Subject: Mobile base for our internal transport

We move parts and test equipment between workshops in our own buildings, and our own fitters repair the machines. We need a battery-powered robot chassis on mecanum wheels that drives forwards and sideways and turns on the spot. We plan 100 a year.

It carries 120 kg, with the load's centre up to 200 mm above the mounting faces. Our frames stand on two runners 172 mm apart, centre to centre, each 450 mm long and held by one M6 screw in its middle. The chassis may be 800 mm long, 550 mm wide and 430 mm high, and may weigh 80 kg.

We want 1.5 m/s with full load and 600 W of drive power. Our routes have short 20% ramps, 10 mm door sills and floors that are uneven by 5 mm between the wheels. It must hold on a ramp without power, and nothing but the wheels may come within 25 mm of the floor. Drivers will nudge racks with it at creeping speed.

Dust and splashing water are normal, so IP54. Our chargers are 48 V, and a charge should last two hours of mixed work. Loads need 48, 24, 19 and 12 V. Commands come by CAN or RS-232 from our controller, or from a 2.4 GHz hand radio. We need an emergency stop on the body, and one person must be able to push a dead machine away.

A wheel or a battery should be changed on the spot in 15 minutes with hand tools. Other repairs can wait for the workshop.

This is a mid-priced machine: sound, but not a showpiece. We assume that you have the usual machining, sheet metal, casting, plastics moulding, printing, extrusion, coating and electronics suppliers.

## Design

**What the brief means in forces**

With 70 kg for the chassis, the laden mass is 190 kg: 1,864 N, or 466 N a wheel. A 20% ramp pulls back with 1,864 × 0.196 = 365 N. On four wheels of 76 mm radius that is 6.9 N m each, before rolling losses.

With the base's own centre at about 200 mm, the laden centre of mass lies near 440 mm. Sideways stability is therefore the hard case.

**Decisions**

1. **The load goes straight down.** The frames' runners fix two rails at 172 mm centres. If the rails stood on the body cover, the cover would need a load-bearing skin. Instead, each rail stands on four steel posts that pass through it. The posts stand on 30 × 30 × 3 mm box tubes, welded to a 4 mm deck. The dampers push up through lugs screwed to the deck, and their line of force runs only 2.5 mm beside the tubes' centrelines. At rest, with the payload on the inner posts alone, a tube sees 294 N × 86 mm = 25 N m, about 14 MPa at the post hole.

2. **A 300 mm track.** The wheel's middle lies 61.5 mm outside its damper, and the dampers stay under the rails, so the track follows. A wider one would resist tipping better, but would move the suspension out from under the tubes.

3. **Sprung arms, not a rocking axle.** A rigid frame lifts a wheel on uneven floor, and a mecanum chassis then loses its direction. A rocking axle keeps four wheels down, but leaves a triangular base with about 75 mm of sideways lever: 75/440 = 0.17 g, hardly above the 0.15 g of a normal stop. So each wheel has its own 10 mm steel arm and coil-over damper.
   - The spring gives 43.5 N/mm with 87 N of preload. Laden, at 415 N of sprung load, it stands at about two fifths of its 18.5 mm stroke.
   - Empty, it is under 1 mm from its rebound stop. Even so, a dip under one wheel must reach about 7 mm before a diagonal pair loses its sprung load.
   - At rest, the overhung wheel puts 466 N × 61.5 mm = 29 N m into the pivot fork. Its lugs are 71 mm apart and take this as a 400 N couple.

4. **Motor, reducer and wheel in line.** A belt drive would be shorter, but adds a tensioner and a wear part at each wheel. In line, each drive reaches 148 mm inward from the wheel's middle, screw heads included, which leaves 4 mm between opposite motors.
   - Four 150 W motors give the 600 W. Through 16:1 at 94%, 0.48 N m becomes 7.2 N m rated, and 1.4 N m becomes 21 N m peak. The reducer is rated for 15 N m and 30 peak.
   - 3,000 rpm gives 1.49 m/s at rated torque, and 4,000 rpm gives 1.99 m/s.
   - Two 6005 bearings carry the wheel shaft, so the reducer sees torque only.

5. **Six rollers a wheel.** Eight could be only about 34 mm thick before neighbours touch, with 3 mm of tyre over the 28 mm core. Six can be 40 mm thick with 6 mm of tyre. Each runs on two 608 bearings, rated for 1,370 N static; that is 2.8 times what one bearing sees with the wheel's load at the roller's end. Button screws hold the axles between slanted ears, so one worn roller can be replaced.

6. **Brakes that close without power.** Each gives 0.6 × 16 = 9.6 N m at the wheel, 1.4 times what the ramp asks lengthwise. A separate 24 V, 0.4 Ah battery can hold all four open for about 20 minutes (9.6 Wh / 28 W), so a dead machine can be pushed. On a ramp a freed machine, laden, would run off with 365 N, so the release switch springs back and closes the brakes when let go. The stop button first ramps the drives down at 1.5 m/s²; 1.5 s later it cuts their power and closes the brakes.

7. **The battery lies across the middle.** A folded 4 mm bay holds it between the axles and also carries the arm pivots. The pack slides out sideways behind a skirt. Sealed lids with handles close both ends.

8. **A light cover and a strong lower body.** At 100 a year, an injection tool for a 490 × 692 mm cover would not pay back, so it is thermoformed from 5 mm ABS. Slots in the deck take up its scatter. Membranes keep water out of the vents. Below the deck are 3 mm steel aprons. Steel bumper bars with EPDM facings are backed by welded stays. Stalled against a rack, the drives push with 4 × 21/0.076 = 1.1 kN. That can crush a leg, so bumpers and sides need switching edges that cut the drives, set by test to allow a nudge but no injury. From 1.5 m/s even the brakes need 1.5²/(2 × 0.29 × 9.81) = 0.4 m, so at speed a driver must watch the way. Under the controller's commands there may be none: unless the buyer, still to be asked, confirms that one always attends, a safety scanner must be added.

9. **Controls at the rear, electronics on the deck.** The control panel is sunk 18 mm into the rear wall, and the stop button ends 13 mm behind the bumper's face. Three converters make 24, 19 and 12 V. Clips carry the looms over the deck. Each drive's two cables hang with slack for the suspension and unplug under the deck.

**Making**

- Frame: S235 sheet, laser-cut and bent, with sawn tube and turned posts; welded and powder-coated. The pivot forks are bored in line after welding.
- Rails: milled 6061, anodised.
- Wheel hubs and side plates: 6061, turned, then milled or drilled. The plates come in two hands.
- Spindle housings and roller cores: turned free-cutting steel. Wheel shafts: C45, with ground seats.
- Tyres: TPU, moulded on the cores.
- Hatch, rear cover and control panel: laser-cut 5052 aluminium. Gaskets: laser-cut foam.
- Bought: frameless motors, reducers, brakes, encoders, bearings, dampers, battery, drivers, converters, contactors, switches, connectors and seals.

**Assembly**

1. Weld, bore and coat the frame.
2. Build rollers, wheels and drives; join each drive, arm and damper at the bench.
3. Fit the bumpers. Lift each corner in, bolt its pivot and damper lug, then hang the wheels.
4. Fit electronics, panel and cables.
5. Slide in and clamp the battery; test the stops and the brake release.
6. Lower the cover; fit skirts, hatch, rear cover and rails.

For service, a wheel comes off outward after six M4 screws. The battery needs two skirt screws and two clamp screws.

**Check against the brief**

- Size: met as drawn, 710 × 490 × 382 mm. The brief leaves 60 mm of width for the wider track and the switching edges.
- Mass: met by estimate, about 72 kg, 2 kg more than reckoned with above; to be weighed. The brief leaves 8 kg for the added tubes, wider body, brakes, switching edges and any scanner, so it is to be reckoned again with them.
- Payload of 120 kg at 200 mm: met for commanded moves on level floor. Wheels lift at an estimated 0.29 g, or 0.23 g when standing on the rollers' inner ends, against 0.15 g. Missed sideways on a 20% ramp: slope and stop add up to 0.35 g there, so ramps must be driven lengthwise. To end that limit, the track must grow by at least 2 × (0.35 − 0.23) × 440 = 106 mm, with tubes added over the dampers and the units there moved. The body can't widen as much: the hub caps end 44 mm outside the wheels' middles, so 550 mm leaves 275 − 203 − 44 = 28 mm a side for skirts and switching edges, and the fit is to be checked.
- Forwards, sideways and turning: met as drawn, with like wheels on each diagonal.
- Runners and M6 screws: met, with rails 172 mm apart and 524 mm long, each with an M6 thread in its middle.
- 1.5 m/s and 600 W: met by calculation.
- 20% ramp: met for short climbs. With rolling losses it needs slightly more than rated torque, but about a third of the peak. Lengthwise the brakes' torque is enough to hold, but the slanted rollers must grip with 0.2 × 1.41 = 0.28; that is to be measured on wet and dusty floors, and the tyre changed if it falls short. Sideways with a high load, holding is to be tested, since the uphill wheels then carry little and grip little. It is missed at 45° to the slope, where two wheels carry it all and need 6.9 × 1.41 = 9.8 N m each against 9.6 plus the reducers' friction. That leaves next to no margin, so stronger brakes are needed; their torque is to be worked out. Those two wheels must also grip with 0.2 × 2 = 0.4, which is to be measured likewise.
- 10 mm sill: to be tested. Lifting one wheel over the edge takes 466 N × 38 mm = 18 N m of the 21. Whether the 40 mm rollers climb it sideways is to be worked out.
- 5 mm unevenness: met by calculation, empty and laden.
- Floor clearance: met, 32.5 mm under the arms.
- Nudging racks: missed, since the stalled drives can crush a leg. The force at which the switching edges act, and how far they must yield while the drives stop, are to be worked out and then tested.
- IP54 and two hours: to be tested. The 720 Wh pack allows 360 W on average; what drives and loads draw together is to be worked out.
- Supplies: met, with 48, 24, 19 and 12 V at the accessory socket.
- Commands: the CAN and RS-232 socket and the 2.4 GHz receiver are drawn; the main board's software isn't in the model yet.
- Emergency stop: the button is drawn. If the board fails to ramp, the machine runs on from top speed for 2.0 m/s × 1.5 s = 3 m before the brakes close, so a monitor that cuts power sooner must be added.
- 48 V chargers: open until the buyer confirms that they charge lithium packs to 54.6 V. The socket's three-pin plug, with its bridge, isn't in the model yet; it must be added and wired to the charger's lead.
- Pushing by hand: the brakes can be freed. One hand holds the release switch, 220 mm above the floor at the rear, and the other pushes; the force and the low grip are to be tested. On a ramp the laden machine pulls with 365 N against that one hand, so a way to tow it must be worked out.
- 15-minute changes: to be tested.
- Cost: not costed.

Weak spots:

- If power fails in sideways travel, the brakes, helped by the reducers' friction, reach about 0.29 g, which just unloads one side, and can lift it while the wheels stand on the rollers' inner ends. A stronger brake or a higher load could tip it, and a lighter load is stopped harder: 60 kg at 0.29 × 190/130 = 0.42 g, if the rollers grip. So the new track must be worked out for this stop too, with the stronger brakes and for all loads up to 120 kg.
- A motor can't be drawn off in place, because the gap to its opposite is too short. The whole corner comes out, with the cover off.
- The roller ears run 5.5 mm inside the tread circle, so loose stones can reach them.
- The brake's screw holes leave only about 1 mm of metal in the motor's end bell, which is to be reckoned again with the stronger brakes.

The model that follows doesn't yet have the wider track, stronger brakes, switching edges or the monitor for the emergency stop. All four protect people, so please have no machines built from it until they are in, and the safety scanner too, unless the buyer confirms that a driver always attends.

design.py (build123d, millimetres) builds the pieces and their assembly, and ends with product, the parts list, where each made piece names the folder of its shop programs. Its other words: bodies: what moves as one, the first standing still; joins: how the copies of a body hold; joints: a tree, each at 0 in the pose drawn; stops: copies that meet at the end of a range; loops: pins that close a linkage; couples: gears, screws, belts and cables; rolls: how it runs on the floor; springs: their two ends; cables: drawn only; order: each copy with the way it comes from, and how far; show: about six seconds of the product at work; along: threaded on before the wire is fixed; carries: the load of its use; yearly: how many are made in a year; spec: the ratings, loads, sizes and flows of such a product; drives: what moves each axis; tools: tool points with their payload. Part 1 of 4:

FILE: design.py
"""Four-wheel mecanum chassis, 710 x 490 mm, 120 kg payload. X is across, the front is -Y."""
import functools
import math

from build123d import *


def sin(a):
    return math.sin(math.radians(a))


def cos(a):
    return math.cos(math.radians(a))


def tan(a):
    return math.tan(math.radians(a))


def slope(rise, run):
    return math.degrees(math.atan2(rise, run))


SIDES = (1, -1)
UP = (Align.CENTER, Align.CENTER, Align.MIN)
CLEAR = {3: 3.4, 4: 4.5, 5: 5.5, 6: 6.6, 8: 9, 10: 10.5}  # clearance holes
PITCH = {3: 0.5, 4: 0.7, 5: 0.8, 6: 1, 8: 1.25, 10: 1.5}
CLINCH = {4: (5.4, 7.9), 5: (6.4, 8.7)}  # self-clinching nuts: shank, body
LEAD_IN = 0.5
EDGE_BREAK = 0.3  # on the open edges of sheet that is too large to tumble: milled on the hatch, brushed by hand on aprons and skirts
SLIP, PRESS = 0.04, 0.01  # come off a spigot's diameter, and off a bearing seat's

# Shell: thermoformed in a hollow tool
SHELL_W, SHELL_L, SHELL_R = 490, 692, 60
RIM_Z, BAND_Z, TOP_Z = 258, 321, 370
TOP_W, TOP_L, TOP_R = 422, 612, 46
SHELL_SHEET, SHELL_T, CREASE_R, SHELL_EDGE = 5, 3.3, 5, 4  # the formed wall runs from 4.5 at the rim to 2 in the top corners; its mean is drawn
BAND_DRAFT = 1.5
FACET_Z = 310
SIDE_FACET = (202, 113, 161, 169)  # top edge from the middle; half widths at its foot, at its top, at the shoulder
FRONT_FACET = (291, 69, 107, 114)
VENT_W = 3
VENT_STROKE, VENT_PITCH, VENT_STROKES = ((141.5, 136), (177, 150)), 18, 3
VENT_HOOK = [(178, 205), (141.5, 189.5), (141.5, 292), (144, 292), (150.5, 258), (150.5, 241), (142, 237.5), (142, 190.5)]
VENT_BRACKET = [(179, 99), (142.5, 84.5), (142.5, -84.5), (179, -99), (145.5, -80), (145.5, 80)]
VENT_SIDE, VENT_SIDE_W = [(89, 42), (70, 19.5), (-70, 19.5), (-89, 42), (-65.5, 24), (65.5, 24)], 2.6  # along the facet, and height over its foot
MEMBRANE_T, FILTER_T, TOP_FILTER, TOP_FILTER_X = 0.5, 3, (54, 596), 160  # the membrane keeps water out of the vents, and the foam backs it
SIDE_FILTER, SIDE_FILTER_UP = (196, 44), 38
LIGHT_L, LIGHT_H, LIGHT_Z = 164, 7, 291
DIFFUSER, DIFFUSER_POCKET, DIFFUSER_SCREW_X = (190, 18, 10), (166, 10, 7), 89
LENS = (LIGHT_L - 0.4, LIGHT_H - 0.4, SHELL_T + 0.25)
BOARD_T, LIGHT_SOCKET_X = 1.6, 54
BLOCK, BLOCK_SCREW, PAD_T = (24, 33, 16), 25, 2
BLOCK_SIDE_Y, BLOCK_END_X, BLOCK_SLOT = 190, 165, 9.5  # slots in the deck take up the formed wall's scatter
LIGHT_CLIP, LIGHT_CLIP_IN, LIGHT_CLIP_EYE = (12, 8, 2), 4, 5

# Hatch and rails
HATCH_W, HATCH_L, HATCH_T, HATCH_R, HATCH_Y = 136, 310, 3, 8, 7
REAR_COVER_L, REAR_COVER_Y = 110, 231
KNOCK_OUT_D, KNOCK_OUT_SKIN, KNOCK_OUT_X = 20.5, 0.8, 22  # in the rear cover's underside, for the M20 glands of a payload's cables
HATCH_LAP, HATCH_SCREW_IN, GASKET_T, GASKET_FITTED = 16, 7, 1.5, 1
HATCH_SCREWS, REAR_COVER_SCREWS = ([(s * (HATCH_W / 2 - HATCH_SCREW_IN), k * (long / 2 - HATCH_SCREW_IN - 1)) for s in SIDES for k in rows]
                                   for long, rows in ((HATCH_L, (-1, 0, 1)), (REAR_COVER_L, SIDES)))
TOP_OPENINGS = [(HATCH_Y, HATCH_L, HATCH_SCREWS), (REAR_COVER_Y, REAR_COVER_L, REAR_COVER_SCREWS)]
RAIL_X, RAIL_L, RAIL_W, RAIL_H, RAIL_EDGE = 86, 524, 20, 12, 2
RAIL_SCREW_Y, PAYLOAD_THREAD = (-252, -142, 142, 252), 6

# Welded frame
DECK_Z, DECK_T, DECK_IN, EDGE_SEAL = 259, 4, 10.8, (10, 8)  # the seal takes up the formed shell's scatter
DECK_TOP = DECK_Z + DECK_T
BLOCK_FACE = BLOCK_SCREW - (DECK_TOP + PAD_T - RIM_Z) * tan(BAND_DRAFT) - 0.05
MEMBER, MEMBER_WALL, MEMBER_R, CROSS_Y = 30, 3, 4, 262
MEMBER_TOP, MEMBER_L = DECK_TOP + MEMBER, 2 * CROSS_Y + MEMBER
POST_D, POST_SPIGOT, POST_THREAD, POST_HOLE, PAD_FITTED = 20, 12, 16, 15, 1.6
BODY_X, BODY_Y, BODY_CUT, APRON_T, APRON_RADII = 230, 328, 53, 3, (30, 24)
APRON_FOOT_Z, ARCH_Z = 134, 198
APRON_RISE = (134, 142, 151, 161, 171, 180, 187, 193, 196, 198)  # lower edge at even steps round the corner
APRON_END_Y, LEG_W, LEG_Z, ARCH_R = 129, 4, 189, 8
BAY_Y, BAY_Z, BAY_T, BAY_X = 87, 127, 4, (208, 234)
BAY_NOTCH = (212, 248)  # room for the skirt's top flange
SKIRT_TOP, SKIRT_FOOT, SKIRT_T = (245, 127, 256.5), (211, 90, 103), 1.5  # x, half width, z
SKIRT_RETURN, SKIRT_LIP, SKIRT_LIP_H = 10, 23, 22
SKIRT_TONGUE = 110  # half the top flange: the brake's punch must fit between the returns
SKIRT_LEAN = slope(SKIRT_TOP[0] - SKIRT_FOOT[0], SKIRT_TOP[2] - SKIRT_FOOT[2])
SKIRT_STUD, SKIRT_SCREW, SKIRT_TOP_LIP, STUD_L, SKIRT_HOLE = (225, 98), (197, 50), 28, 12, 6.5  # wide holes at the foot take up the welded bracket's scatter
BRACKET_X, BRACKET_T, BRACKET_Y, BRACKET_EYE = (162, 188, 206), 2, 79, (176, 119, 7)
BUMPER_L, BUMPER_DEEP, BUMPER_H, BUMPER_Z, BUMPER_R, BUMPER_EDGE = 358, 27, 12, 145, 6, 2
BAR_L, BAR_DEEP, BUMPER_SCREW_X, BUMPER_THREAD = 342, 20, (-130, 0, 130), 12
STAY_DEEP, STAY_TOE, STAY_T, REAR_STAY_X = 66, 12, 4, 60
PANEL, PANEL_Y, PANEL_Z, PANEL_WINDOW, PANEL_SCREW = (298, 72, 2), 307, 220, (276, 44), (138, 29.5)  # sunk, so that the bumper guards the controls
PANEL_SCREWS = [(k * PANEL_SCREW[0], e * PANEL_SCREW[1]) for k in (-1, 0, 1) for e in SIDES]
CONTROL_BOX, CONTROL_T, PANEL_FRAME_T, CONTROL_SLOT, CONTROL_SLOT_AT = (308, 80, 72), 2, 3, (40, 30), (127, 274)
PANEL_RECESS = (CONTROL_BOX[0] - 2 * CONTROL_T, CONTROL_BOX[1] - CONTROL_T)

# Wheels: z runs outward from the wheel's middle
WHEEL_D, TRACK, WHEELBASE = 152, 300, 456
AXLE_Y, AXLE_Z = WHEELBASE / 2, WHEEL_D / 2
ROLLERS, ROLLER_ANGLE, ROLLER_D, ROLLER_END_D, ROLLER_L, TREAD_EDGE = 6, 45, 40, 27.8, 80, 2
ROLLER_AT = (WHEEL_D - ROLLER_D) / 2
CORE_D, CORE_END_D, CORE_BORE, CORE_MID_L = 28, 24.5, 18, 36
# Core and axle have their shoulders equally far apart, within the bearings' end play; each bearing takes the thrust of one way
ROLLER_BEARING, ROLLER_BEARING_Z = (8, 22, 7), 31  # 608, static rating 1370 N: 2.8 times the laden load, 1.5 times that of a braked stop
AXLE_D, AXLE_THREAD, ROLLER_PLAY = 10, 9, 0.1  # the roller's stack is so much shorter than the gap between its ears
ROLLER_SPACER, SPACER_FLATS, SPACER_NECK = (7.97, 11.8), 12, 0.8
EAR_IN, EAR_OUT, AXLE_END, EAR_HOLE = 41, 46, 40.8, 5.2  # along the roller, from its middle
PLATE_BACK, PLATE_SEAT, PLATE_WEB, EAR_TOP, RING_BACK, RING_FACE = 25, 30, 34, 35.2, 35.5, 39
RING_R, STAR_R, EAR_W, EAR_T, EAR_ROOT_R = 49, 41.5, 13, 31, 5.5
RING_STEP, RECESS_R, RING_STEP_DEEP = (38, 35), 31, 2
VEE_DEEP, VEE_END = 9.8, (43, 49)  # the slanted seats: depth of their grooves, and where these end
OUTER_SCREW_R, INNER_SCREW_R, HUB_SCREW_R, WHEEL_SCREWS = 26.5, 33.3, 16, 6
HUB_R, HUB_WAIST_R, HUB_WAIST, HUB_BORE_R, BOSS_R, PILOT_R = 37.3, 34.5, (7, 15), 29.5, 21.5, 11
CAP_R, CAP_BUTTON_R = 9, 4.5
CAP_PLUG, CAP_WALL, PIN_D, PIN_L, PIN_HOLE = 6, 1.5, 4, 12, 7.5
PLATE_PIN_L, PLATE_PIN_IN, PLATE_PIN_HOLE = 10, 6.5, 4.02  # a dowel clocks the outer plate on the hub
INNER_PIN_HOLE = 4.4  # the inner plate turns on its dowel's play until its ears lie on the rollers, and is then screwed down
WHEEL_THREAD, SHAFT_THREAD, MOTOR_THREAD, DIFFUSER_THREAD = 9.5, 7.5, 10, 7.2  # depths
HEAD_ROOM = {3: (6, 3.2), 4: (7.5, 4.2)}  # counterbores

# Drive, in the wheel's frame
WHEEL_BEARING, WHEEL_BEARING_Z = (25, 47, 12), (-23, -3)  # 6005
SEAL, SPINDLE_R, SPINDLE_END = (30, 40, 4), 28.5, 14
SHAFT_END, SHAFT_FLANGE, SHAFT_FLANGE_R, SHAFT_NOSE, SHAFT_BORE_R = -26, (15, 27), 21, 41, 8.25
SHAFT_CLIP, BORE_CLIP = (23.9, 1.2, 1.3), (49.5, 1.75, 1.85)  # DIN 471 25 and DIN 472 47: groove, clip, groove's width
SPACER_WALL = 2.5
RATIO, REDUCER_R, REDUCER_Z = 16, 26, (-67, -27)
OUTPUT_D, OUTPUT_L, KEY_W, KEY_TOP = 12, 19, 4, 7.8  # DIN 6885 key 4 x 4
FLANGE_R, FLANGE_SCREW_R, FLANGE_SCREWS, FLANGE_Z = 42.5, 38.5, 6, (-71, -64, -60, -52)  # the flanges of motor, reducer and spindle, one behind the other
MOTOR_R, MOTOR_END, MOTOR_WALL_Z, MOTOR_SCREW_R = 34.5, -114, -77, 31.5
LEAD_ROOM_R, LEAD_ROOM_Z, BELL_BOSS_R = 28, (-111.5, -100.5), 14  # a ring of room round and behind the winding, for its leads and their crimps
STATOR_R, STATOR_BORE_R, STACK_Z, WINDING, WINDING_R = 25, 15, (-102, -84), 5.5, 23
ROTOR_R, ROTOR_BORE_R, ROTOR_Z = 14.5, 7, (-103, -83)
MOTOR_BEARING, MOTOR_BEARING_Z, MOTOR_BORE = (8, 22, 7), (-116, -77), 18  # 608
ROTOR_SHAFT_Z, ROTOR_END_D, ROTOR_FLAT = (-141, -55), 6, 2.5
BELL_Z, COVER_END, COVER_T, COVER_BORE_R = (-119, -117, -109), -145, 2.5, 28.5
WAVE_WASHER, WAVE_FITTED = (17, 21.8, 0.25), 1
BRAKE_R, BRAKE_L, BRAKE_SCREW_R, BRAKE_THREAD, BRAKE_DISC_D = 24, 14, 21, 4.8, 34
BRAKE_HUB_FLATS, BRAKE_HUB_D, BRAKE_HUB_Z, SET_SCREW, SET_SCREW_Z = 12, 16, (-129.5, -119.5), (3, 3), -126.5
ENCODER_R, ENCODER_L, ENCODER_SCREW_R = 15, 8.5, 11.5
GLAND_Z, GLAND_SEAT_R, GLAND_SEAT_D, GLAND_H, GLAND_THREAD, GLAND_BORE = (-106, -136.5), 33.5, 14, 17, 5, 6

# Suspension
PIVOT_Y, PIVOT_Z, ARM_T, ARM_R, ARM_PIVOT_R, SWING = 108, 120, 10, 43.5, 22, 9
ARM_X = TRACK / 2 + FLANGE_Z[3] + ARM_T / 2
TUBE_D, TUBE_COLLAR_D, TUBE_L, BUSH, BUSH_FLANGE = 28, 32, 59.6, (16, 20, 12), (24, 2)
SLEEVE_L, SLEEVE_HEAD, SLEEVE_BORE, FORK_PLAY = 64, (20, 7.5), 10.2, 1  # the sleeve's head slides in the guide lug, so the fork's welded width doesn't matter
LUG_T, LUG_R, LUG_REACH, LUG_TAB, TAB_PLAY = 6, 16, (60, 165), (148, 160), 0.2
PIVOT_LUG_OFF, GUIDE_LUG_OFF = -(SLEEVE_L + LUG_T) / 2, (SLEEVE_L + LUG_T) / 2 + FORK_PLAY  # outward from the arm
DAMPER_LUG, DAMPER_LUG_SCREW, DAMPER_LUG_THREAD, DAMPER_LUG_SLOT = (20, 44, 25), (12, 14), 14, 8.6  # slots in the deck let it find the arm's plane
EYE_UP, EYE_TO_EYE, EYE, EYE_LUG_R, EYE_SPACER = 58, 110, (12, 18, 10), 11, (16, 4.3)
EYE_SLEEVE_L = EYE_SPACER[1] + EYE[2] + 0.4
DAMPER_X = ARM_X - ARM_T / 2 - (EYE_SLEEVE_L + EYE_SPACER[1]) / 2
DAMPER_D, DAMPER_END, ROD_D, SEAT_D, SEAT_T, SEAT_THREAD, SEAT_FLATS = 18, 58, 8, 34, 4, 22, 32
# 43.5 N/mm and 87 N of preload: empty (120 N a corner) it stands just off its rebound stop, laden (415 N) at 42% of its stroke; the bump stop meets at twice that load
SPRING_D, SPRING_WIRE, SPRING_COILS, SPRING_FITTED, SPRING_FREE = 34, 5, 6, 66, 68
SPRING_Z = 28
ROD_THREAD = (SPRING_Z - 3 * SEAT_T, SPRING_Z + SEAT_T)

# Electrics
BATTERY, BATTERY_FOOT, BATTERY_SLIDE, BATTERY_PLUG_Y = (296, 159, 110), (12, 70, 30), (290, 24, 3), 54
BATTERY_HANDLE, BATTERY_HANDLE_Z, BATTERY_HANDLE_BAR = (36, 104, 14), 86, 9
BATTERY_PAD, BATTERY_PAD_R, BATTERY_PAD_FITTED = (60, 20, 4), 3, 3  # on each clamp, against the pack's foot
BATTERY_Z = BAY_Z + BAY_T + BATTERY_SLIDE[2]
PACK_FITTINGS = {  # in the pack's end: y, height, size
    "Battery plug": (BATTERY_PLUG_Y, 50, (36, 16, 16)), "Charge plug": (-BATTERY_PLUG_Y, 50, (18, 10, 16)),
    "Pack fuse": (64, BATTERY_HANDLE_Z, (14, 34, 12)), "Charge fuse": (-64, BATTERY_HANDLE_Z, (10, 24, 12))}
PACK_TONGUE, PACK_RIM, PACK_GRIP = 8, 1.5, 0.02  # the sockets' sprung contacts grip each tongue
CLAMP_W, CLAMP_T, CLAMP_TOE, CLAMP_LIP, CLAMP_SCREW, CLAMP_SLOT, CLAMP_PLAY = 64, 2, 18, 14, (180, 20), 9, 0.3
CLAMP_X = BATTERY[0] / 2 + BATTERY_FOOT[0] + BATTERY_PAD_FITTED
LID_SEAL, LID_RIM_W = 6, 8
LID_X, LID_Z, LID_GAP = 200, (BAY_Z + BAY_T + DECK_Z) / 2, 0.75 * LID_SEAL
HANDLE_D, HANDLE_L, HANDLE_H, HANDLE_R, HANDLE_Z = 6, 96, 26, 10, 218
TRAY, TRAY_TONGUE, TRAY_SCREW_Y, STANDOFF_H = (200, 124, 2), (96, 89), 45, 10
MAIN_BOARD, MAIN_BOARD_HOLES = (96, 110), [(s * 42, y) for s in SIDES for y in (-49, 0, 49)]
BOARD_Z = MEMBER_TOP + STANDOFF_H
SOCKET_SERIES = {  # JST: pitch, length beyond the end pins, depth, header's height, height with the plug, amperes
    "PH": (2, 3.9, 4.5, 6, 8, 2), "XH": (2.5, 5, 5.8, 7, 10, 3), "VH": (3.96, 3.9, 8.5, 9.4, 16.5, 10)}
SOCKET_PITCH, SOCKET_H, SUPPLY_PIN_HOLE = SOCKET_SERIES["XH"][0], SOCKET_SERIES["XH"][4], 1.7
SOCKET_KINDS = {  # series, ways
    "Light socket": ("XH", 2), "Supply socket": ("VH", 2), "Coil socket": ("PH", 2), "Two-way socket": ("XH", 2),
    "Three-way socket": ("XH", 3), "Four-way socket": ("XH", 4), "Five-way socket": ("XH", 5), "Six-way socket": ("XH", 6)}
BOARD_SOCKETS = {  # kind, x, y, turn. No plug fits another's socket, except the two drivers', which are wired alike
    "supply": ("Supply socket", -41, 25, 90), "contactor": ("Coil socket", 40, -25, 90), "lights": ("Two-way socket", 20, -47, 0),
    "radio": ("Three-way socket", -40, -25, 90), "stop": ("Five-way socket", 40, 25, 90), "front driver": ("Four-way socket", -14, -47, 0),
    "rear driver": ("Four-way socket", 18, 47, 0), "host": ("Six-way socket", -18, 47, 0)}
UNITS = {  # bought units on the deck, and the fuse on the tray under the hatch: body (x, y, z), screws, places
    "driver": ((96, 126, 25), [(s * 36, e * 69) for s in SIDES for e in SIDES], [(0, -138), (0, 138)]),
    "converter": ((74, 58, 30), [(0, e * 35) for e in SIDES], [(-165, 10), (-165, -80), (-165, -170)]),
    "contactor": ((48, 48, 42), [(0, e * 30) for e in SIDES], [(150, -100), (150, 135)]),
    "block": ((40, 96, 20), [(0, e * 54) for e in SIDES], [(140, 20), (-140, 130)]),
    "relay": ((70, 44, 25), [(0, e * 28) for e in SIDES], [(168, 215)]),
    "diode": ((30, 46, 16), [(0, e * 29) for e in SIDES], [(190, -180)]),
    "release": ((42, 70, 30), [(0, e * 41) for e in SIDES], [(-183, 215)]),
    "fuse": ((26, 56, 20), [(0, e * 34) for e in SIDES], [(0, 74)]),
    "receiver": ((26, 40, 14), [(0, e * 26) for e in SIDES], [(-140, -265)])}
TERMINALS = {  # on top of each unit: x, y, width, length
    "driver": [(0, 32, 12, 30), *[(s * 30, 36, 14, 8) for s in SIDES], *[(s * x, -46, 14, 10) for s in SIDES for x in (13.5, 36)]],
    "converter": [(0, 20, 64, 10)], "contactor": [(0, 14, 26, 12), (0, -14, 26, 12), (-19, 16, 8, 10)],
    "block": [(0, 0, 32, 92)], "relay": [(0, e * 14, 60, 10) for e in SIDES], "diode": [(0, e * 15, 24, 10) for e in SIDES],
    "release": [(0, e * 26, 34, 10) for e in SIDES], "fuse": [(0, e * 18, 14, 14) for e in SIDES], "receiver": [(0, 10, 18, 6)]}
UNIT_FOOT, TERMINAL_H = 3, 8
CLIP_H, CLIP_EYE, CLIP_WALL, CLIP_STEM, LOOM_X = 53, 24, 2, 8, 111  # stand-off clips carry a loom along each side, and the leads that cross over
DECK_CLIPS = [(LOOM_X, y) for y in (-50, 48, 172)] + [(-LOOM_X, y) for y in (-115, -20, 55, 195)]
MEMBER_CLIP_Y = (74, 112)
MEMBER_CLIPS = [(RAIL_X, y) for y in MEMBER_CLIP_Y] + [(-RAIL_X, MEMBER_CLIP_Y[1])]
PANEL_UNITS = {  # x as seen from behind, thread, head, head's height, depth behind
    "charge": (-122, 16, 19, 6, 16), "voltmeter": (-84, 26, 30, 4, 24), "switch": (-44, 22, 28, 22, 18), "stop": (0, 22, 40, 32, 18),
    "release": (44, 22, 28, 22, 18), "host": (82, 16, 19, 6, 16), "accessory": (122, 20, 23, 6, 16)}
SWITCHES, CONTACT_BLOCK, CONTACT_BLOCK_BACK = ("switch", "stop", "release"), (30, 36, 34), 46
GROMMET_HOLE, GROMMET_BORE, GROMMET_D, GROMMET_BARB = 11, 5, 15, 12.4
OUTLET_THREAD, OUTLET_NOSE, PLUG_THREAD, PLUG_DROP, PLUG_TAIL = 16, 14, (12, 8), 30, 30  # M12 connectors, IEC 61076-2
BATTERY_GROMMETS = [(190, y) for y in (BATTERY_PLUG_Y + 10, BATTERY_PLUG_Y - 10, -BATTERY_PLUG_Y)]  # plus, minus, charge

CORNERS = {"front right": (1, -1), "front left": (-1, -1), "rear right": (1, 1), "rear left": (-1, 1)}
WHEEL_PHASE = 6
MOTOR_OUTLETS, SIGNAL_OUTLETS = ([(sx * (TRACK / 2 + z), sy * AXLE_Y) for sx, sy in CORNERS.values()] for z in GLAND_Z)
POSTS = [(s * RAIL_X, y) for s in SIDES for y in RAIL_SCREW_Y]
BLOCKS = [(s * (SHELL_W / 2 - SHELL_T - BLOCK_SCREW), e * BLOCK_SIDE_Y, -90 * s) for s in SIDES for e in SIDES] + [
    (s * BLOCK_END_X, e * (SHELL_L / 2 - SHELL_T - BLOCK_SCREW), 90 - 90 * e) for s in SIDES for e in SIDES]
UNIT_SCREWS = [(x + u, y + v) for kind, (_, screws, places) in UNITS.items() if kind != "fuse" for x, y in places for u, v in screws]
DAMPER_LUG_SCREWS = [(sx * (ARM_X - ARM_T / 2 + DAMPER_LUG_SCREW[0]), sy * AXLE_Y + e * DAMPER_LUG_SCREW[1]) for sx, sy in CORNERS.values() for e in SIDES]
FUSE_SCREWS = [(x + v, y + u) for x, y in UNITS["fuse"][2] for u, v in UNITS["fuse"][1]]


# Sketches and bodies that several pieces use

def chamfered(points):
    """The corners of a closed outline; a third number at a corner is its chamfer."""
    corners = []
    for before, p, after in zip(points[-1:] + points[:-1], points, points[1:] + points[:1]):
        here = Vector(p[:2])
        corners += [here + (Vector(q[:2]) - here).normalized() * p[2] for q in (before, after)] if len(p) > 2 else [here]
    return corners


def outline(points, plane=Plane.XY):
    face = Face(Wire.make_polygon(chamfered(points)))
    return plane * (face if face.normal_at().Z > 0 else -face)


def section(points):
    """Half the section of a turned piece, as (radius, z) corners."""
    return outline(points, Plane.XZ)


def ring(bore, outside, z0, z1, edge=0):
    c = (edge,) if edge else ()
    return section([(bore / 2, z0, *c), (outside / 2, z0, *c), (outside / 2, z1, *c), (bore / 2, z1, *c)])


def strip(points, t, r, plane):
    """The section of a bent sheet whose middle runs through the points."""
    with BuildSketch(plane) as s:
        with BuildLine():
            FilletPolyline(*points, radius=r + t / 2)
        trace(line_width=t)
    return s.sketch


def flange(a, b, angle, leaf, t):
    """A flange folded up from the edge a-b of a sheet on z = 0, inside radius t. leaf: its outline, along the edge and out from the bend."""
    a, b = Vector(a), Vector(b)
    along = (b - a).normalized()
    out, hinge = Vector(along.Y, -along.X), Axis(a + Vector(0, 0, 2 * t), -along)
    root = Face(Wire.make_polygon([a, b, b + Vector(0, 0, t), a + Vector(0, 0, t)]))
    flat = Face(Wire.make_polygon([a + along * u + out * v for u, v in leaf]))
    return [Solid.revolve(root, angle, hinge), Solid.extrude(flat, (0, 0, t)).rotate(hinge, angle)]


def cut_edges(part, t):
    """The edges between the two sides of a sheet and its cut outline."""
    cuts = [f for f in part.faces() if 2 * f.area < t * sum(e.length for e in f.edges())]
    rims = {e for f in part.faces() if f not in cuts for e in f.outer_wire().edges()}
    return ShapeList(e for f in cuts for e in f.edges() if e in rims)


def circle_of(radius, count, start=0):
    return [(radius * cos(start + k * 360 / count), radius * sin(start + k * 360 / count)) for k in range(count)]


def holes(places, d, z0, z1):
    return [Solid.make_cylinder(d / 2, abs(z1 - z0), Plane((x, y, min(z0, z1)))) for x, y in places]


def tapped(d, depth, at, along):
    """A blind tapped hole: the thread, then the tap drill's hole and point."""
    core, deep = (d - PITCH[d]) / 2, depth + 2 * PITCH[d]
    shape = section([(0, 0), (d / 2, 0), (d / 2, depth), (core, depth), (core, deep), (0, deep + core / tan(59))])
    return Plane(at, z_dir=along) * Solid.revolve(shape, 360, Axis.Z)


def drilled(d, depth, at, along):
    shape = section([(0, 0), (d / 2, 0), (d / 2, depth), (0, depth + d / 2 / tan(59))])
    return Plane(at, z_dir=along) * Solid.revolve(shape, 360, Axis.Z)


def belt(*circles):
    """The outline round two circles (x, y, radius)."""
    (x0, y0, r0), (x1, y1, r1) = circles
    way, spread = slope(y1 - y0, x1 - x0), math.degrees(math.acos((r0 - r1) / math.hypot(x1 - x0, y1 - y0)))
    on = lambda x, y, r, a: (x + r * cos(way + a), y + r * sin(way + a))
    with BuildSketch() as s:
        with BuildLine():
            near = ThreePointArc([on(x0, y0, r0, a) for a in (spread, 180, -spread)])
            far = ThreePointArc([on(x1, y1, r1, a) for a in (-spread, 0, spread)])
            Line(near @ 1, far @ 0)
            Line(far @ 1, near @ 0)
        make_face()
    return s.sketch


# Shell

def facet_planes(turn, facet):
    """Floor and flanks of a sunk facet, their normals into the air. turn: 0 on the right side, -90 at the front."""
    top, foot_w, top_w, shoulder_w = facet
    rim, shoulder = (SHELL_L / 2, TOP_L / 2) if turn % 180 else (SHELL_W / 2, TOP_W / 2)
    foot = rim - (FACET_Z - RIM_Z) * tan(BAND_DRAFT)
    planes = [Plane((foot, 0, FACET_Z), x_dir=(0, 1, 0), z_dir=(TOP_Z - FACET_Z, 0, foot - top))]
    for s in SIDES:
        a, b, c = Vector(foot, s * foot_w, FACET_Z), Vector(top, s * top_w, TOP_Z), Vector(shoulder, s * shoulder_w, TOP_Z)
        planes.append(Plane(a, z_dir=(c - b).cross(b - a) * s))
    return [Plane(Rot(0, 0, turn) * p.location) for p in planes]


@functools.cache
def shell_body(wall=0.0, below=0.0):
    """The shell's outer body, or with a wall the room inside it."""
    lean = tan(BAND_DRAFT)
    shoulder = slope((SHELL_W - TOP_W + SHELL_L - TOP_L) / 4 - lean * (BAND_Z - RIM_Z), TOP_Z - BAND_Z)
    with BuildPart() as p:
        for z in (RIM_Z - below, BAND_Z - wall * tan((shoulder - BAND_DRAFT) / 2)):
            inset = wall + lean * (z - RIM_Z)
            with BuildSketch(Plane.XY.offset(z)):
                RectangleRounded(SHELL_W - 2 * inset, SHELL_L - 2 * inset, SHELL_R - inset)
        inset = wall * tan(45 - shoulder / 2)
        with BuildSketch(Plane.XY.offset(TOP_Z - wall)):
            RectangleRounded(TOP_W - 2 * inset, TOP_L - 2 * inset, TOP_R - inset)
        loft(ruled=True)
        if not wall:
            fillet([e for e in edges() if abs((e @ 0).Z - (e @ 1).Z) < 0.01 and (e @ 0).Z > FACET_Z], SHELL_EDGE)
        for turn, facet in ((0, SIDE_FACET), (180, SIDE_FACET), (-90, FRONT_FACET)):
            planes = facet_planes(turn, facet)
            with BuildPart(mode=Mode.SUBTRACT):
                with Locations(planes[0].origin):
                    Box(TOP_W, TOP_W, TOP_W)
                for plane in planes:
                    split(bisect_by=plane.offset(-wall))
                valleys = [e for e in edges() if sum(all(abs(q.to_local_coords(e @ u).Z + wall) < 0.01 for u in (0, 1)) for q in planes) == 2
                           and abs(planes[0].to_local_coords(e @ 0.5).Z + wall) < 0.01]
                fillet(valleys, CREASE_R + wall)
    return p.part


def vent(points, wide=VENT_W):
    with BuildSketch() as s:
        add(outline(points))
        offset(amount=wide / 2)
    return s.sketch


@functools.cache
def top_vents():
    (x0, y0), (x1, y1) = VENT_STROKE
    with BuildSketch() as s:
        add(vent(VENT_HOOK))
        with Locations([((x0 + x1) / 2, (y0 + y1) / 2 + k * VENT_PITCH) for k in range(VENT_STROKES)]):
            SlotCenterToCenter(math.hypot(x1 - x0, y1 - y0), VENT_W, rotation=slope(y1 - y0, x1 - x0))
        mirror(about=Plane.XZ)
        add(vent(VENT_BRACKET))
        mirror(about=Plane.YZ)
    return s.sketch


def light_plane(turn):
    """On the band's outside at a light window, facing out."""
    rim = SHELL_L / 2 if turn % 180 else SHELL_W / 2
    return Plane(Rot(0, 0, turn) * Plane((rim - (LIGHT_Z - RIM_Z) * tan(BAND_DRAFT), 0, LIGHT_Z), x_dir=(0, 1, 0), z_dir=(1, 0, 0)).location)


LIGHT_TURNS = (-90, 0, 90, 180)


def make_shell():
    with BuildPart() as p:
        add(shell_body())
        add(shell_body(SHELL_T, 1), mode=Mode.SUBTRACT)
        with BuildSketch(Plane.XY.offset(TOP_Z)):
            add(top_vents())
            with Locations(POSTS):
                Circle(POST_HOLE / 2)
            for y, long, screws in TOP_OPENINGS:
                with Locations((0, y)):
                    RectangleRounded(HATCH_W - 2 * HATCH_LAP, long - 2 * HATCH_LAP, HATCH_R)
                    with Locations(screws):
                        Circle(CLEAR[4] / 2)
        extrude(amount=-SHELL_T - 0.5, mode=Mode.SUBTRACT)
        extrude(Pos(0, 0, FACET_Z) * (Plane.YZ * vent(VENT_SIDE, VENT_SIDE_W)), amount=SHELL_W, both=True, mode=Mode.SUBTRACT)
        with BuildSketch(*[light_plane(turn) for turn in LIGHT_TURNS]):
            SlotOverall(LIGHT_L, LIGHT_H)
        extrude(amount=SHELL_T + 0.5, both=True, mode=Mode.SUBTRACT)
    return p.part


def make_top_filter(t=FILTER_T):
    with BuildPart() as p:
        with BuildSketch():
            RectangleRounded(*TOP_FILTER, 14)
        extrude(amount=-t)
    return p.part


def make_side_filter(t=FILTER_T):
    with BuildPart() as p:
        with BuildSketch():
            RectangleRounded(*SIDE_FILTER, 4)
        extrude(amount=-t)
    return p.part


def make_diffuser():
    with BuildPart() as p:
        with BuildSketch():
            RectangleRounded(*DIFFUSER[:2], 3)
        extrude(amount=-DIFFUSER[2])
        with BuildSketch():
            SlotOverall(*LENS[:2])
        extrude(amount=LENS[2])
        with BuildSketch(Plane.XY.offset(-DIFFUSER[2])):
            SlotOverall(*DIFFUSER_POCKET[:2])
        extrude(amount=DIFFUSER_POCKET[2], mode=Mode.SUBTRACT)
        add([tapped(3, DIFFUSER_THREAD, (s * DIFFUSER_SCREW_X, 0, -DIFFUSER[2]), (0, 0, 1)) for s in SIDES], mode=Mode.SUBTRACT)
    return p.part


def make_light_board():
    with BuildPart() as p:
        with BuildSketch():
            Rectangle(*DIFFUSER[:2])
            with GridLocations(2 * DIFFUSER_SCREW_X, 0, 2, 1):
                Circle(1.6, mode=Mode.SUBTRACT)
        extrude(amount=BOARD_T)
    return p.part


def make_shell_block():
    """Bonded inside the band, which its slanted end follows. The origin is under its insert."""
    w, deep, h = BLOCK
    with BuildPart() as p:
        extrude(outline([(BLOCK_SCREW - deep, 0), (BLOCK_FACE, 0), (BLOCK_FACE - h * tan(BAND_DRAFT), h), (BLOCK_SCREW - deep, h)], Plane.YZ), amount=w / 2, both=True)
        add(holes([(0, 0)], 5, 0, h), mode=Mode.SUBTRACT)
    return p.part


def hatch_ring(long, screws, hole):
    with BuildSketch() as s:
        RectangleRounded(HATCH_W, long, HATCH_R)
        RectangleRounded(HATCH_W - 2 * HATCH_LAP, long - 2 * HATCH_LAP, HATCH_R, mode=Mode.SUBTRACT)
        with Locations(screws):
            Circle(hole / 2, mode=Mode.SUBTRACT)
    return s.sketch


def make_hatch_frame():
    with BuildPart() as p:
        extrude(hatch_ring(HATCH_L, HATCH_SCREWS, 3), amount=HATCH_T)
    return p.part


def make_hatch_gasket():
    with BuildPart() as p:
        extrude(hatch_ring(HATCH_L, HATCH_SCREWS, CLEAR[3]), amount=GASKET_T)
    return p.part


def cover_plate(long, screws):
    with BuildPart() as p:
        with BuildSketch():
            RectangleRounded(HATCH_W, long, HATCH_R)
        extrude(amount=HATCH_T)
        with Locations([(x, y, HATCH_T) for x, y in screws]):
            CounterSinkHole(CLEAR[3] / 2, 2.24 * 3 / 2, counter_sink_angle=90)
    return p.part


def make_hatch():
    with BuildPart() as p:
        add(cover_plate(HATCH_L, HATCH_SCREWS))
        chamfer([e for f in faces().filter_by(Plane.XY) for e in f.outer_wire().edges()], EDGE_BREAK)
    return p.part


def make_rear_cover_frame():
    with BuildPart() as p:
        extrude(hatch_ring(REAR_COVER_L, REAR_COVER_SCREWS, 3), amount=HATCH_T)
    return p.part


def make_rear_cover_gasket():
    with BuildPart() as p:
        extrude(hatch_ring(REAR_COVER_L, REAR_COVER_SCREWS, CLEAR[3]), amount=GASKET_T)
    return p.part


def make_rear_cover():
    """The payload's gland plate: through its knock-outs, cables reach the accessory block and the main board."""
    with BuildPart() as p:
        add(cover_plate(REAR_COVER_L, REAR_COVER_SCREWS))
        add(holes(circle_of(KNOCK_OUT_X, 2), KNOCK_OUT_D, 0, HATCH_T - KNOCK_OUT_SKIN), mode=Mode.SUBTRACT)
    return p.part


def make_rail():
    with BuildPart() as p:
        with BuildSketch():
            SlotOverall(RAIL_L, RAIL_W, rotation=90)
        extrude(amount=RAIL_H)
        fillet(edges().group_by(Axis.Z)[-1], RAIL_EDGE)
        with Locations([(0, y, RAIL_H) for y in RAIL_SCREW_Y]):
            CounterSinkHole(CLEAR[6] / 2, 2.24 * 6 / 2, counter_sink_angle=90)
        Hole(PAYLOAD_THREAD / 2)  # M6 for the payload, or for a lifting eye
    return p.part


# Frame

def make_deck():
    with BuildPart() as p:
        with BuildSketch():
            RectangleRounded(SHELL_W - 2 * DECK_IN, SHELL_L - 2 * DECK_IN, SHELL_R - DECK_IN)
            with Locations([(s * CONTROL_SLOT_AT[0], CONTROL_SLOT_AT[1]) for s in SIDES]):
                SlotOverall(*CONTROL_SLOT, mode=Mode.SUBTRACT)
            with Locations([Pos(x, y) * Rot(0, 0, turn + 90) for x, y, turn in BLOCKS]):
                SlotOverall(BLOCK_SLOT, CLEAR[5], mode=Mode.SUBTRACT)
            with Locations(DAMPER_LUG_SCREWS):
                SlotOverall(DAMPER_LUG_SLOT, CLEAR[6], mode=Mode.SUBTRACT)
            for d, places in ((GROMMET_HOLE, BATTERY_GROMMETS), (OUTLET_THREAD + 0.3, MOTOR_OUTLETS + SIGNAL_OUTLETS), (4, UNIT_SCREWS + DECK_CLIPS),
                              (5, [(s * SKIRT_STUD[0], e * SKIRT_STUD[1]) for s in SIDES for e in SIDES])):
                with Locations(places):
                    Circle(d / 2, mode=Mode.SUBTRACT)
        extrude(amount=DECK_T)
    return p.part


@functools.cache
def apron_body():
    """The black lower body of the front half: end wall, two cut corners and two wheel arches, from one sheet."""
    x, y, cut = BODY_X - APRON_T / 2, BODY_Y - APRON_T / 2, BODY_CUT - APRON_T / 2 * (1 - tan(22.5))
    with BuildLine() as middle:
        corner = Polyline((0, -y), (x - cut, -y), (x, cut - y), (x, -APRON_END_Y))
        for at, r in zip(((x - cut, -y), (x, cut - y)), APRON_RADII):
            fillet(middle.vertices().sort_by_distance((*at, 0))[0], r + APRON_T / 2)
    path = Wire(middle.edges())
    runs = [e.length for e in path.order_edges()]
    with BuildPart() as p:
        with BuildSketch(Plane.XY.offset(APRON_FOOT_Z)):
            trace(path, line_width=APRON_T)
        extrude(amount=DECK_Z - APRON_FOOT_Z)
        gates = []
        for k, z in enumerate(APRON_RISE):
            u = (runs[0] + sum(runs[1:4]) * k / (len(APRON_RISE) - 1)) / path.length
            across = Plane(path @ u, x_dir=(path % u).cross(Vector(0, 0, 1)), z_dir=-(path % u))
            gates.append(outline([(-4, APRON_FOOT_Z - 5), (4, APRON_FOOT_Z - 5), (4, z), (-4, z)], across))
        loft(gates, mode=Mode.SUBTRACT)
        with BuildSketch(Plane.YZ.offset(x)) as arch:
            start, leg = -APRON_END_Y - runs[4] - 0.5, -APRON_END_Y - LEG_W
            add(outline([(start, 0), (0, 0), (0, LEG_Z), (leg, LEG_Z), (leg, ARCH_Z), (start, ARCH_Z)]))
            fillet(arch.vertices().sort_by_distance((leg, ARCH_Z, 0))[0], ARCH_R)
        extrude(amount=2 * APRON_T, both=True, mode=Mode.SUBTRACT)
        mirror(about=Plane.YZ)
        with BuildSketch(Plane.XZ.offset(BODY_Y)):
            with Locations([(u, BUMPER_Z) for u in BUMPER_SCREW_X]):
                Circle(CLEAR[6] / 2)
        extrude(amount=-APRON_T, mode=Mode.SUBTRACT)
    return p.part


def brushed_apron(sheet):
    """All but the top edge, which is welded to the deck."""
    with BuildPart() as p:
        add(sheet)
        chamfer(cut_edges(p.part, APRON_T).filter_by(lambda e: e.center().Z < DECK_Z - 1), EDGE_BREAK)
    return p.part


def make_front_apron():
    return brushed_apron(apron_body())


def rear_apron_body():
    with BuildPart() as p:
        add(apron_body())
        with BuildSketch(Plane.XZ.offset(BODY_Y)):
            with Locations((0, PANEL_Z)):
                Rectangle(*PANEL_RECESS)
        extrude(amount=-APRON_T, mode=Mode.SUBTRACT)
    return p.part


def make_rear_apron():
    return brushed_apron(rear_apron_body())


def make_panel_frame():
    """Welded across the control box; the panel is screwed to it."""
    with BuildPart() as p:
        with BuildSketch():
            Rectangle(*PANEL_RECESS)
            RectangleRounded(*PANEL_WINDOW, 6, mode=Mode.SUBTRACT)
            with Locations(PANEL_SCREWS):
                Circle(CLINCH[4][0] / 2, mode=Mode.SUBTRACT)
        extrude(amount=-PANEL_FRAME_T)
    return p.part


def make_battery_bay():
    y, z = BAY_Y - BAY_T / 2, BAY_Z + BAY_T / 2
    side = [(BAY_X[0], BAY_Z - 1), (BAY_X[0], BAY_Z + 3 * BAY_T), (BAY_X[1], BAY_NOTCH[1]), BAY_NOTCH, (BAY_NOTCH[0], DECK_Z + 1)]
    with BuildPart() as p:
        extrude(strip([(-y, DECK_Z), (-y, z), (y, z), (y, DECK_Z)], BAY_T, BAY_T, Plane.YZ), amount=BODY_X + 10, both=True)
        extrude(outline(side + [(-u, v) for u, v in side[::-1]], Plane.XZ), amount=BAY_Y + 1, both=True, mode=Mode.INTERSECT)
        with BuildSketch(Plane.XY.offset(BAY_Z)):
            with GridLocations(2 * CLAMP_SCREW[0], 2 * CLAMP_SCREW[1], 2, 2):
                SlotOverall(CLAMP_SLOT, CLEAR[5])
        extrude(amount=BAY_T, mode=Mode.SUBTRACT)
        with BuildSketch(Plane.XZ):
            with Locations([(s * (ARM_X + off), sum(LUG_TAB) / 2) for s in SIDES for off in (PIVOT_LUG_OFF, GUIDE_LUG_OFF)]):
                Rectangle(LUG_T + TAB_PLAY, LUG_TAB[1] - LUG_TAB[0] + TAB_PLAY)  # for the lugs' tabs, which are welded tight in them
        extrude(amount=BAY_Y, both=True, mode=Mode.SUBTRACT)
    return p.part


def make_skirt_bracket():
    low, t = SKIRT_FOOT[2] + SKIRT_T, BRACKET_T
    y, (x0, x1, x2) = BRACKET_Y - t / 2, BRACKET_X
    with BuildPart() as p:
        extrude(strip([(-y, BAY_Z), (-y, low + t / 2), (y, low + t / 2), (y, BAY_Z)], t, t, Plane.YZ), amount=BODY_X, both=True)
        with BuildSketch(Plane.XZ):
            with BuildLine():
                Polyline((x1, low + 2.5 * t), (x1, low - t), (x2, low - t), (x2, BAY_Z), (x0, BAY_Z))
                RadiusArc((x0, BAY_Z), (x1, low + 2.5 * t), x0 - x1 - 1)
            make_face()
            with Locations(BRACKET_EYE[:2]):
                Circle(BRACKET_EYE[2] / 2, mode=Mode.SUBTRACT)
        extrude(amount=BAY_Y, both=True, mode=Mode.INTERSECT)
        add(holes([(SKIRT_SCREW[0], e * SKIRT_SCREW[1]) for e in SIDES], CLINCH[5][0], low, low + t), mode=Mode.SUBTRACT)
    return p.part


def make_control_box():
    """Shuts the back of the control panel: a back wall with floor and sides folded up."""
    # Its two corner seams are drawn open and welded shut with the frame
    (w, h, deep), t = CONTROL_BOX, CONTROL_T
    corners = [(-w / 2 + 2 * t, 0), (-w / 2 + 2 * t, 2 * t - h), (w / 2 - 2 * t, 2 * t - h), (w / 2 - 2 * t, 0)]
    with BuildPart() as p:
        extrude(outline(corners), amount=t)
        for a, b in zip(corners, corners[1:]):
            long = math.dist(a, b)
            add(flange(a, b, 90, [(0, 0), (long, 0), (long, deep - 2 * t), (0, deep - 2 * t)], t))
    return p.part


def stay(top, deep):
    foot = BUMPER_Z - BUMPER_H / 2 - top
    with BuildPart() as p:
        extrude(outline([(0, 0, STAY_TOE / 2), (deep, 0), (deep, -STAY_TOE), (STAY_TOE, foot), (0, foot)]), amount=STAY_T / 2, both=True)
    return p.part


def make_bumper_stay():
    """Leads a knock on the front bumper into the deck."""
    return stay(DECK_Z, STAY_DEEP)


def make_rear_stay():
    """Leads a knock on the rear bumper into the control box's floor and back wall, and so into the deck."""
    return stay(DECK_Z - CONTROL_BOX[1], CONTROL_BOX[2] - 2 * CONTROL_T)


def box_tube():
    with BuildSketch(Plane.XZ) as s:
        RectangleRounded(MEMBER, MEMBER, MEMBER_R)
        RectangleRounded(MEMBER - 2 * MEMBER_WALL, MEMBER - 2 * MEMBER_WALL, MEMBER_R - MEMBER_WALL, mode=Mode.SUBTRACT)
    return s.sketch


def make_long_member():
    with BuildPart() as p:
        extrude(box_tube(), amount=MEMBER_L / 2, both=True)
        add(holes([(0, y) for y in RAIL_SCREW_Y], POST_SPIGOT + 0.2, 0, MEMBER), mode=Mode.SUBTRACT)
        add(holes([(0, e * TRAY_SCREW_Y) for e in SIDES], 3, 0, MEMBER), mode=Mode.SUBTRACT)
        add(holes([(0, e * y) for e in SIDES for y in MEMBER_CLIP_Y], 4, 0, MEMBER), mode=Mode.SUBTRACT)
    return p.part


def make_cross_member():
    with BuildPart() as p:
        extrude(box_tube(), amount=RAIL_X - MEMBER / 2, both=True)
    return p.part


POST_H = TOP_Z - MEMBER_TOP


def rail_post_section():
    r, spigot, shoulder = POST_D / 2, POST_SPIGOT / 2, POST_H - SHELL_T - PAD_FITTED
    return [(0, -MEMBER_WALL), (spigot, -MEMBER_WALL, LEAD_IN), (spigot, 0), (r, 0), (r, shoulder, LEAD_IN), (spigot, shoulder), (spigot, POST_H, LEAD_IN), (0, POST_H)]


def make_rail_post():
    """Carries the payload past the shell: the rail bears on its spigot."""
    with BuildPart() as p:
        revolve(section(rail_post_section()), Axis.Z)
        add(tapped(6, POST_THREAD, (0, 0, POST_H), (0, 0, -1)), mode=Mode.SUBTRACT)
    return p.part


def lug(hole):
    """Hooks round the bay's lower edge, with a tab in its wall. X runs away from the bay, Y is up, the origin is the pivot."""
    wall, floor, under, high = BAY_Y - PIVOT_Y, BAY_Z - PIVOT_Z, LUG_REACH[0] - PIVOT_Y, LUG_REACH[1] - PIVOT_Z
    (tab_low, tab_high), tab_end = (z - PIVOT_Z for z in LUG_TAB), wall - BAY_T + 1
    with BuildPart() as p:
        with BuildSketch():
            with BuildLine():
                nose = CenterArc((0, 0), LUG_R, -105, 135)
                Polyline(nose @ 1, (wall + 8, high), (wall, high), (wall, tab_high), (tab_end, tab_high), (tab_end, tab_low), (wall, tab_low),
                         (wall, floor), (under, floor), (under, floor - 8), nose @ 0)
            make_face()
            Circle(hole / 2, mode=Mode.SUBTRACT)
        extrude(amount=LUG_T / 2, both=True)
    return p.part


def make_pivot_lug():
    """The pivot's sleeve is clamped against it. Both lugs of a fork are drilled in line after welding."""
    return lug(SLEEVE_BORE)


def make_guide_lug():
    return lug(SLEEVE_HEAD[0])


EYE_UNDER_DECK = DECK_Z - AXLE_Z - EYE_UP - EYE_TO_EYE

def make_damper_lug():
    """Goes on the damper at the bench, and is screwed to the deck from above. X runs outward, the origin is on the eye's axis."""
    with BuildPart() as p:
        with Locations((0, 0, EYE_UNDER_DECK)):
            Box(*DAMPER_LUG, align=(Align.MIN, Align.CENTER, Align.MAX))
        with BuildSketch(Plane.YZ):
            Circle(8 / 2)
        extrude(amount=DAMPER_LUG[0], mode=Mode.SUBTRACT)
        add([tapped(6, DAMPER_LUG_THREAD, (DAMPER_LUG_SCREW[0], e * DAMPER_LUG_SCREW[1], EYE_UNDER_DECK), (0, 0, -1)) for e in SIDES], mode=Mode.SUBTRACT)
    return p.part


# Skirts and bumpers

SKIRT_PLANE = Plane((SKIRT_FOOT[0], 0, SKIRT_FOOT[2]), x_dir=(0, -1, 0), z_dir=(-cos(SKIRT_LEAN), 0, sin(SKIRT_LEAN)))


def skirt_body():
    """Hides the end of the battery bay. Its outside lies on z = 0, and Y runs up its slope."""
    t, high = SKIRT_T, (SKIRT_TOP[2] - SKIRT_FOOT[2]) / cos(SKIRT_LEAN)
    flare = slope(SKIRT_TOP[1] - SKIRT_FOOT[1], high)
    foot_back, top_back = 2 * t * tan(45 - SKIRT_LEAN / 2), 2 * t * tan(45 + SKIRT_LEAN / 2)
    half = lambda y: SKIRT_FOOT[1] + y * tan(flare) - 2 * t / cos(flare)
    a, b, c, d = [(s * half(y), y) for s, y in ((-1, foot_back), (1, foot_back), (1, high), (-1, high))]
    root = high - top_back
    relief = [(SKIRT_TONGUE + t, high), (SKIRT_TONGUE + t, root - t), (SKIRT_TONGUE, root - t), (SKIRT_TONGUE, root)]
    edge, narrow, wide = math.dist(b, c), SKIRT_RETURN - 2 * t, SKIRT_LIP - 2 * t
    drop = lambda v: (v + 2 * t) * tan(SKIRT_LEAN) / cos(flare)
    side = [(0, 0), (edge, 0), (edge - drop(narrow), narrow), (SKIRT_LIP_H, narrow), (SKIRT_LIP_H - drop(wide - narrow), wide), (-drop(wide) + 2 * t, wide)]
    with BuildPart() as p:
        extrude(outline([a, b, c, *relief, *[(-x, y) for x, y in relief[::-1]], d]), amount=t)
        add(flange(b, c, 90, side, t))
        add(flange(d, a, 90, [(edge - u, v) for u, v in side], t))
        for start, end, angle, lip in ((a, b, 90 - SKIRT_LEAN, SKIRT_LIP - foot_back), (relief[-1], (-SKIRT_TONGUE, root), 90 + SKIRT_LEAN, SKIRT_TOP_LIP - top_back)):
            long = math.dist(start, end)
            add(flange(start, end, angle, [(0, 0), (long, 0), (long - 3, lip), (3, lip)], t))
        for (x, y), z, hole in ((SKIRT_SCREW, SKIRT_FOOT[2], SKIRT_HOLE), (SKIRT_STUD, SKIRT_TOP[2], CLEAR[5])):
            add([SKIRT_PLANE.location.inverse() * h for h in holes([(x, e * y) for e in SIDES], hole, z - 2 * t, z + 2 * t)], mode=Mode.SUBTRACT)
    return p.part


def make_skirt():
    with BuildPart() as p:
        add(skirt_body())
        chamfer(cut_edges(p.part, SKIRT_T).filter_by(lambda e: e.length > 4 * SKIRT_T), EDGE_BREAK)  # all but the bend reliefs
    return p.part


def make_bumper_bar():
    with BuildPart() as p:
        Box(BAR_L, BAR_DEEP, BUMPER_H, align=(Align.CENTER, Align.MAX, Align.CENTER))
        add([tapped(6, BUMPER_THREAD, (x, 0, 0), (0, -1, 0)) for x in BUMPER_SCREW_X], mode=Mode.SUBTRACT)
    return p.part


def make_bumper_facing():
    with BuildPart() as p:
        Box(BUMPER_L, BUMPER_DEEP, BUMPER_H, align=(Align.CENTER, Align.MAX, Align.CENTER))
        fillet(edges().filter_by(Axis.Z).group_by(Axis.Y)[0], BUMPER_R)
        fillet([e for e in edges() if abs(e.center().Z) > 1 and e.center().Y < -1], BUMPER_EDGE)
        Box(BAR_L, BAR_DEEP, BUMPER_H, align=(Align.CENTER, Align.MAX, Align.CENTER), mode=Mode.SUBTRACT)
    return p.part


# Wheels

def roller_core_section():
    end, seat = ROLLER_L / 2, (ROLLER_BEARING[1] - PRESS) / 2
    half = [(CORE_D / 2, CORE_MID_L / 2), (CORE_END_D / 2, end - 2), (CORE_END_D / 2, end), (seat, end, LEAD_IN), (seat, ROLLER_BEARING_Z), (CORE_BORE / 2, ROLLER_BEARING_Z)]
    return half + [(r, -z, *c) for r, z, *c in half[::-1]]


def make_roller_core():
    with BuildPart() as p:
        revolve(section(roller_core_section()), Axis.Z)
    return p.part


def make_roller_tyre():
    """Polyurethane, moulded on the core. Its arc keeps the wheel round."""
    end = ROLLER_L / 2
    inside = [(CORE_END_D / 2, end), (CORE_END_D / 2, end - 2), (CORE_D / 2, CORE_MID_L / 2)]
    with BuildPart() as p:
        with BuildSketch(Plane.XZ):
            with BuildLine():
                tread = ThreePointArc((ROLLER_END_D / 2, -end), (ROLLER_D / 2, 0), (ROLLER_END_D / 2, end))
                Polyline(tread @ 1, *inside, *[(r, -z) for r, z in inside[::-1]], tread @ 0)
            make_face()
            fillet([v for v in vertices() if v.X > CORE_D / 2 - 1 and abs(v.Y) > end - 1], TREAD_EDGE)
        revolve(axis=Axis.Z)
    return p.part


def roller_axle_section():
    journal = ROLLER_BEARING[0] / 2 - 0.005
    half = [(AXLE_D / 2, ROLLER_BEARING_Z), (journal, ROLLER_BEARING_Z), (journal, AXLE_END, 0.3), (0, AXLE_END)]
    return half + [(u, -z, *c) for u, z, *c in half[::-1]]


def make_roller_axle():
    """Its screws draw ear, spacer and inner ring against its shoulders."""
    with BuildPart() as p:
        revolve(section(roller_axle_section()), Axis.Z)
        add([tapped(5, AXLE_THREAD, (0, 0, s * AXLE_END), (0, 0, -s)) for s in SIDES], mode=Mode.SUBTRACT)
    return p.part


def roller_spacer_section():
    (bore, face), foot, top, corner = (d / 2 for d in ROLLER_SPACER), ROLLER_BEARING_Z + ROLLER_BEARING[2], EAR_IN - ROLLER_PLAY / 2, SPACER_FLATS / 2 + 1
    return [(bore, foot), (face, foot), (face, foot + SPACER_NECK), (corner, foot + SPACER_NECK), (corner, top - LEAD_IN), (face, top), (bore, top)]


def make_roller_spacer():
    """Pressed on the axle, which its hexagon holds against the screw; its cone leads the roller in between the ears."""
    with BuildPart() as p:
        revolve(section(roller_spacer_section()), Axis.Z)
        with BuildSketch():
            RegularPolygon(SPACER_FLATS / 2, 6, major_radius=False)
        extrude(amount=EAR_IN, mode=Mode.INTERSECT)
    return p.part


def plate_section(outer):
    """The turned blank of a side plate, before its ears are milled."""
    blank = math.hypot(ROLLER_AT, EAR_T) + EAR_W / 2 + 0.5
    bore, step = (BOSS_R + 0.2 if outer else HUB_BORE_R), RING_FACE - RING_STEP_DEEP
    recess = [(RING_STEP[0], RING_FACE), (RING_STEP[1], step), (RECESS_R, step, LEAD_IN), (RECESS_R, PLATE_WEB)] if outer else [
        (RING_STEP[0], RING_FACE, LEAD_IN), (RING_STEP[0], PLATE_WEB)]
    return [(HUB_R, PLATE_BACK, LEAD_IN), (blank, PLATE_BACK), (blank, EAR_TOP), (RING_R, EAR_TOP), (RING_R, RING_FACE, 1),
            *recess, (bore, PLATE_WEB), (bore, PLATE_SEAT), (HUB_R, PLATE_SEAT)]
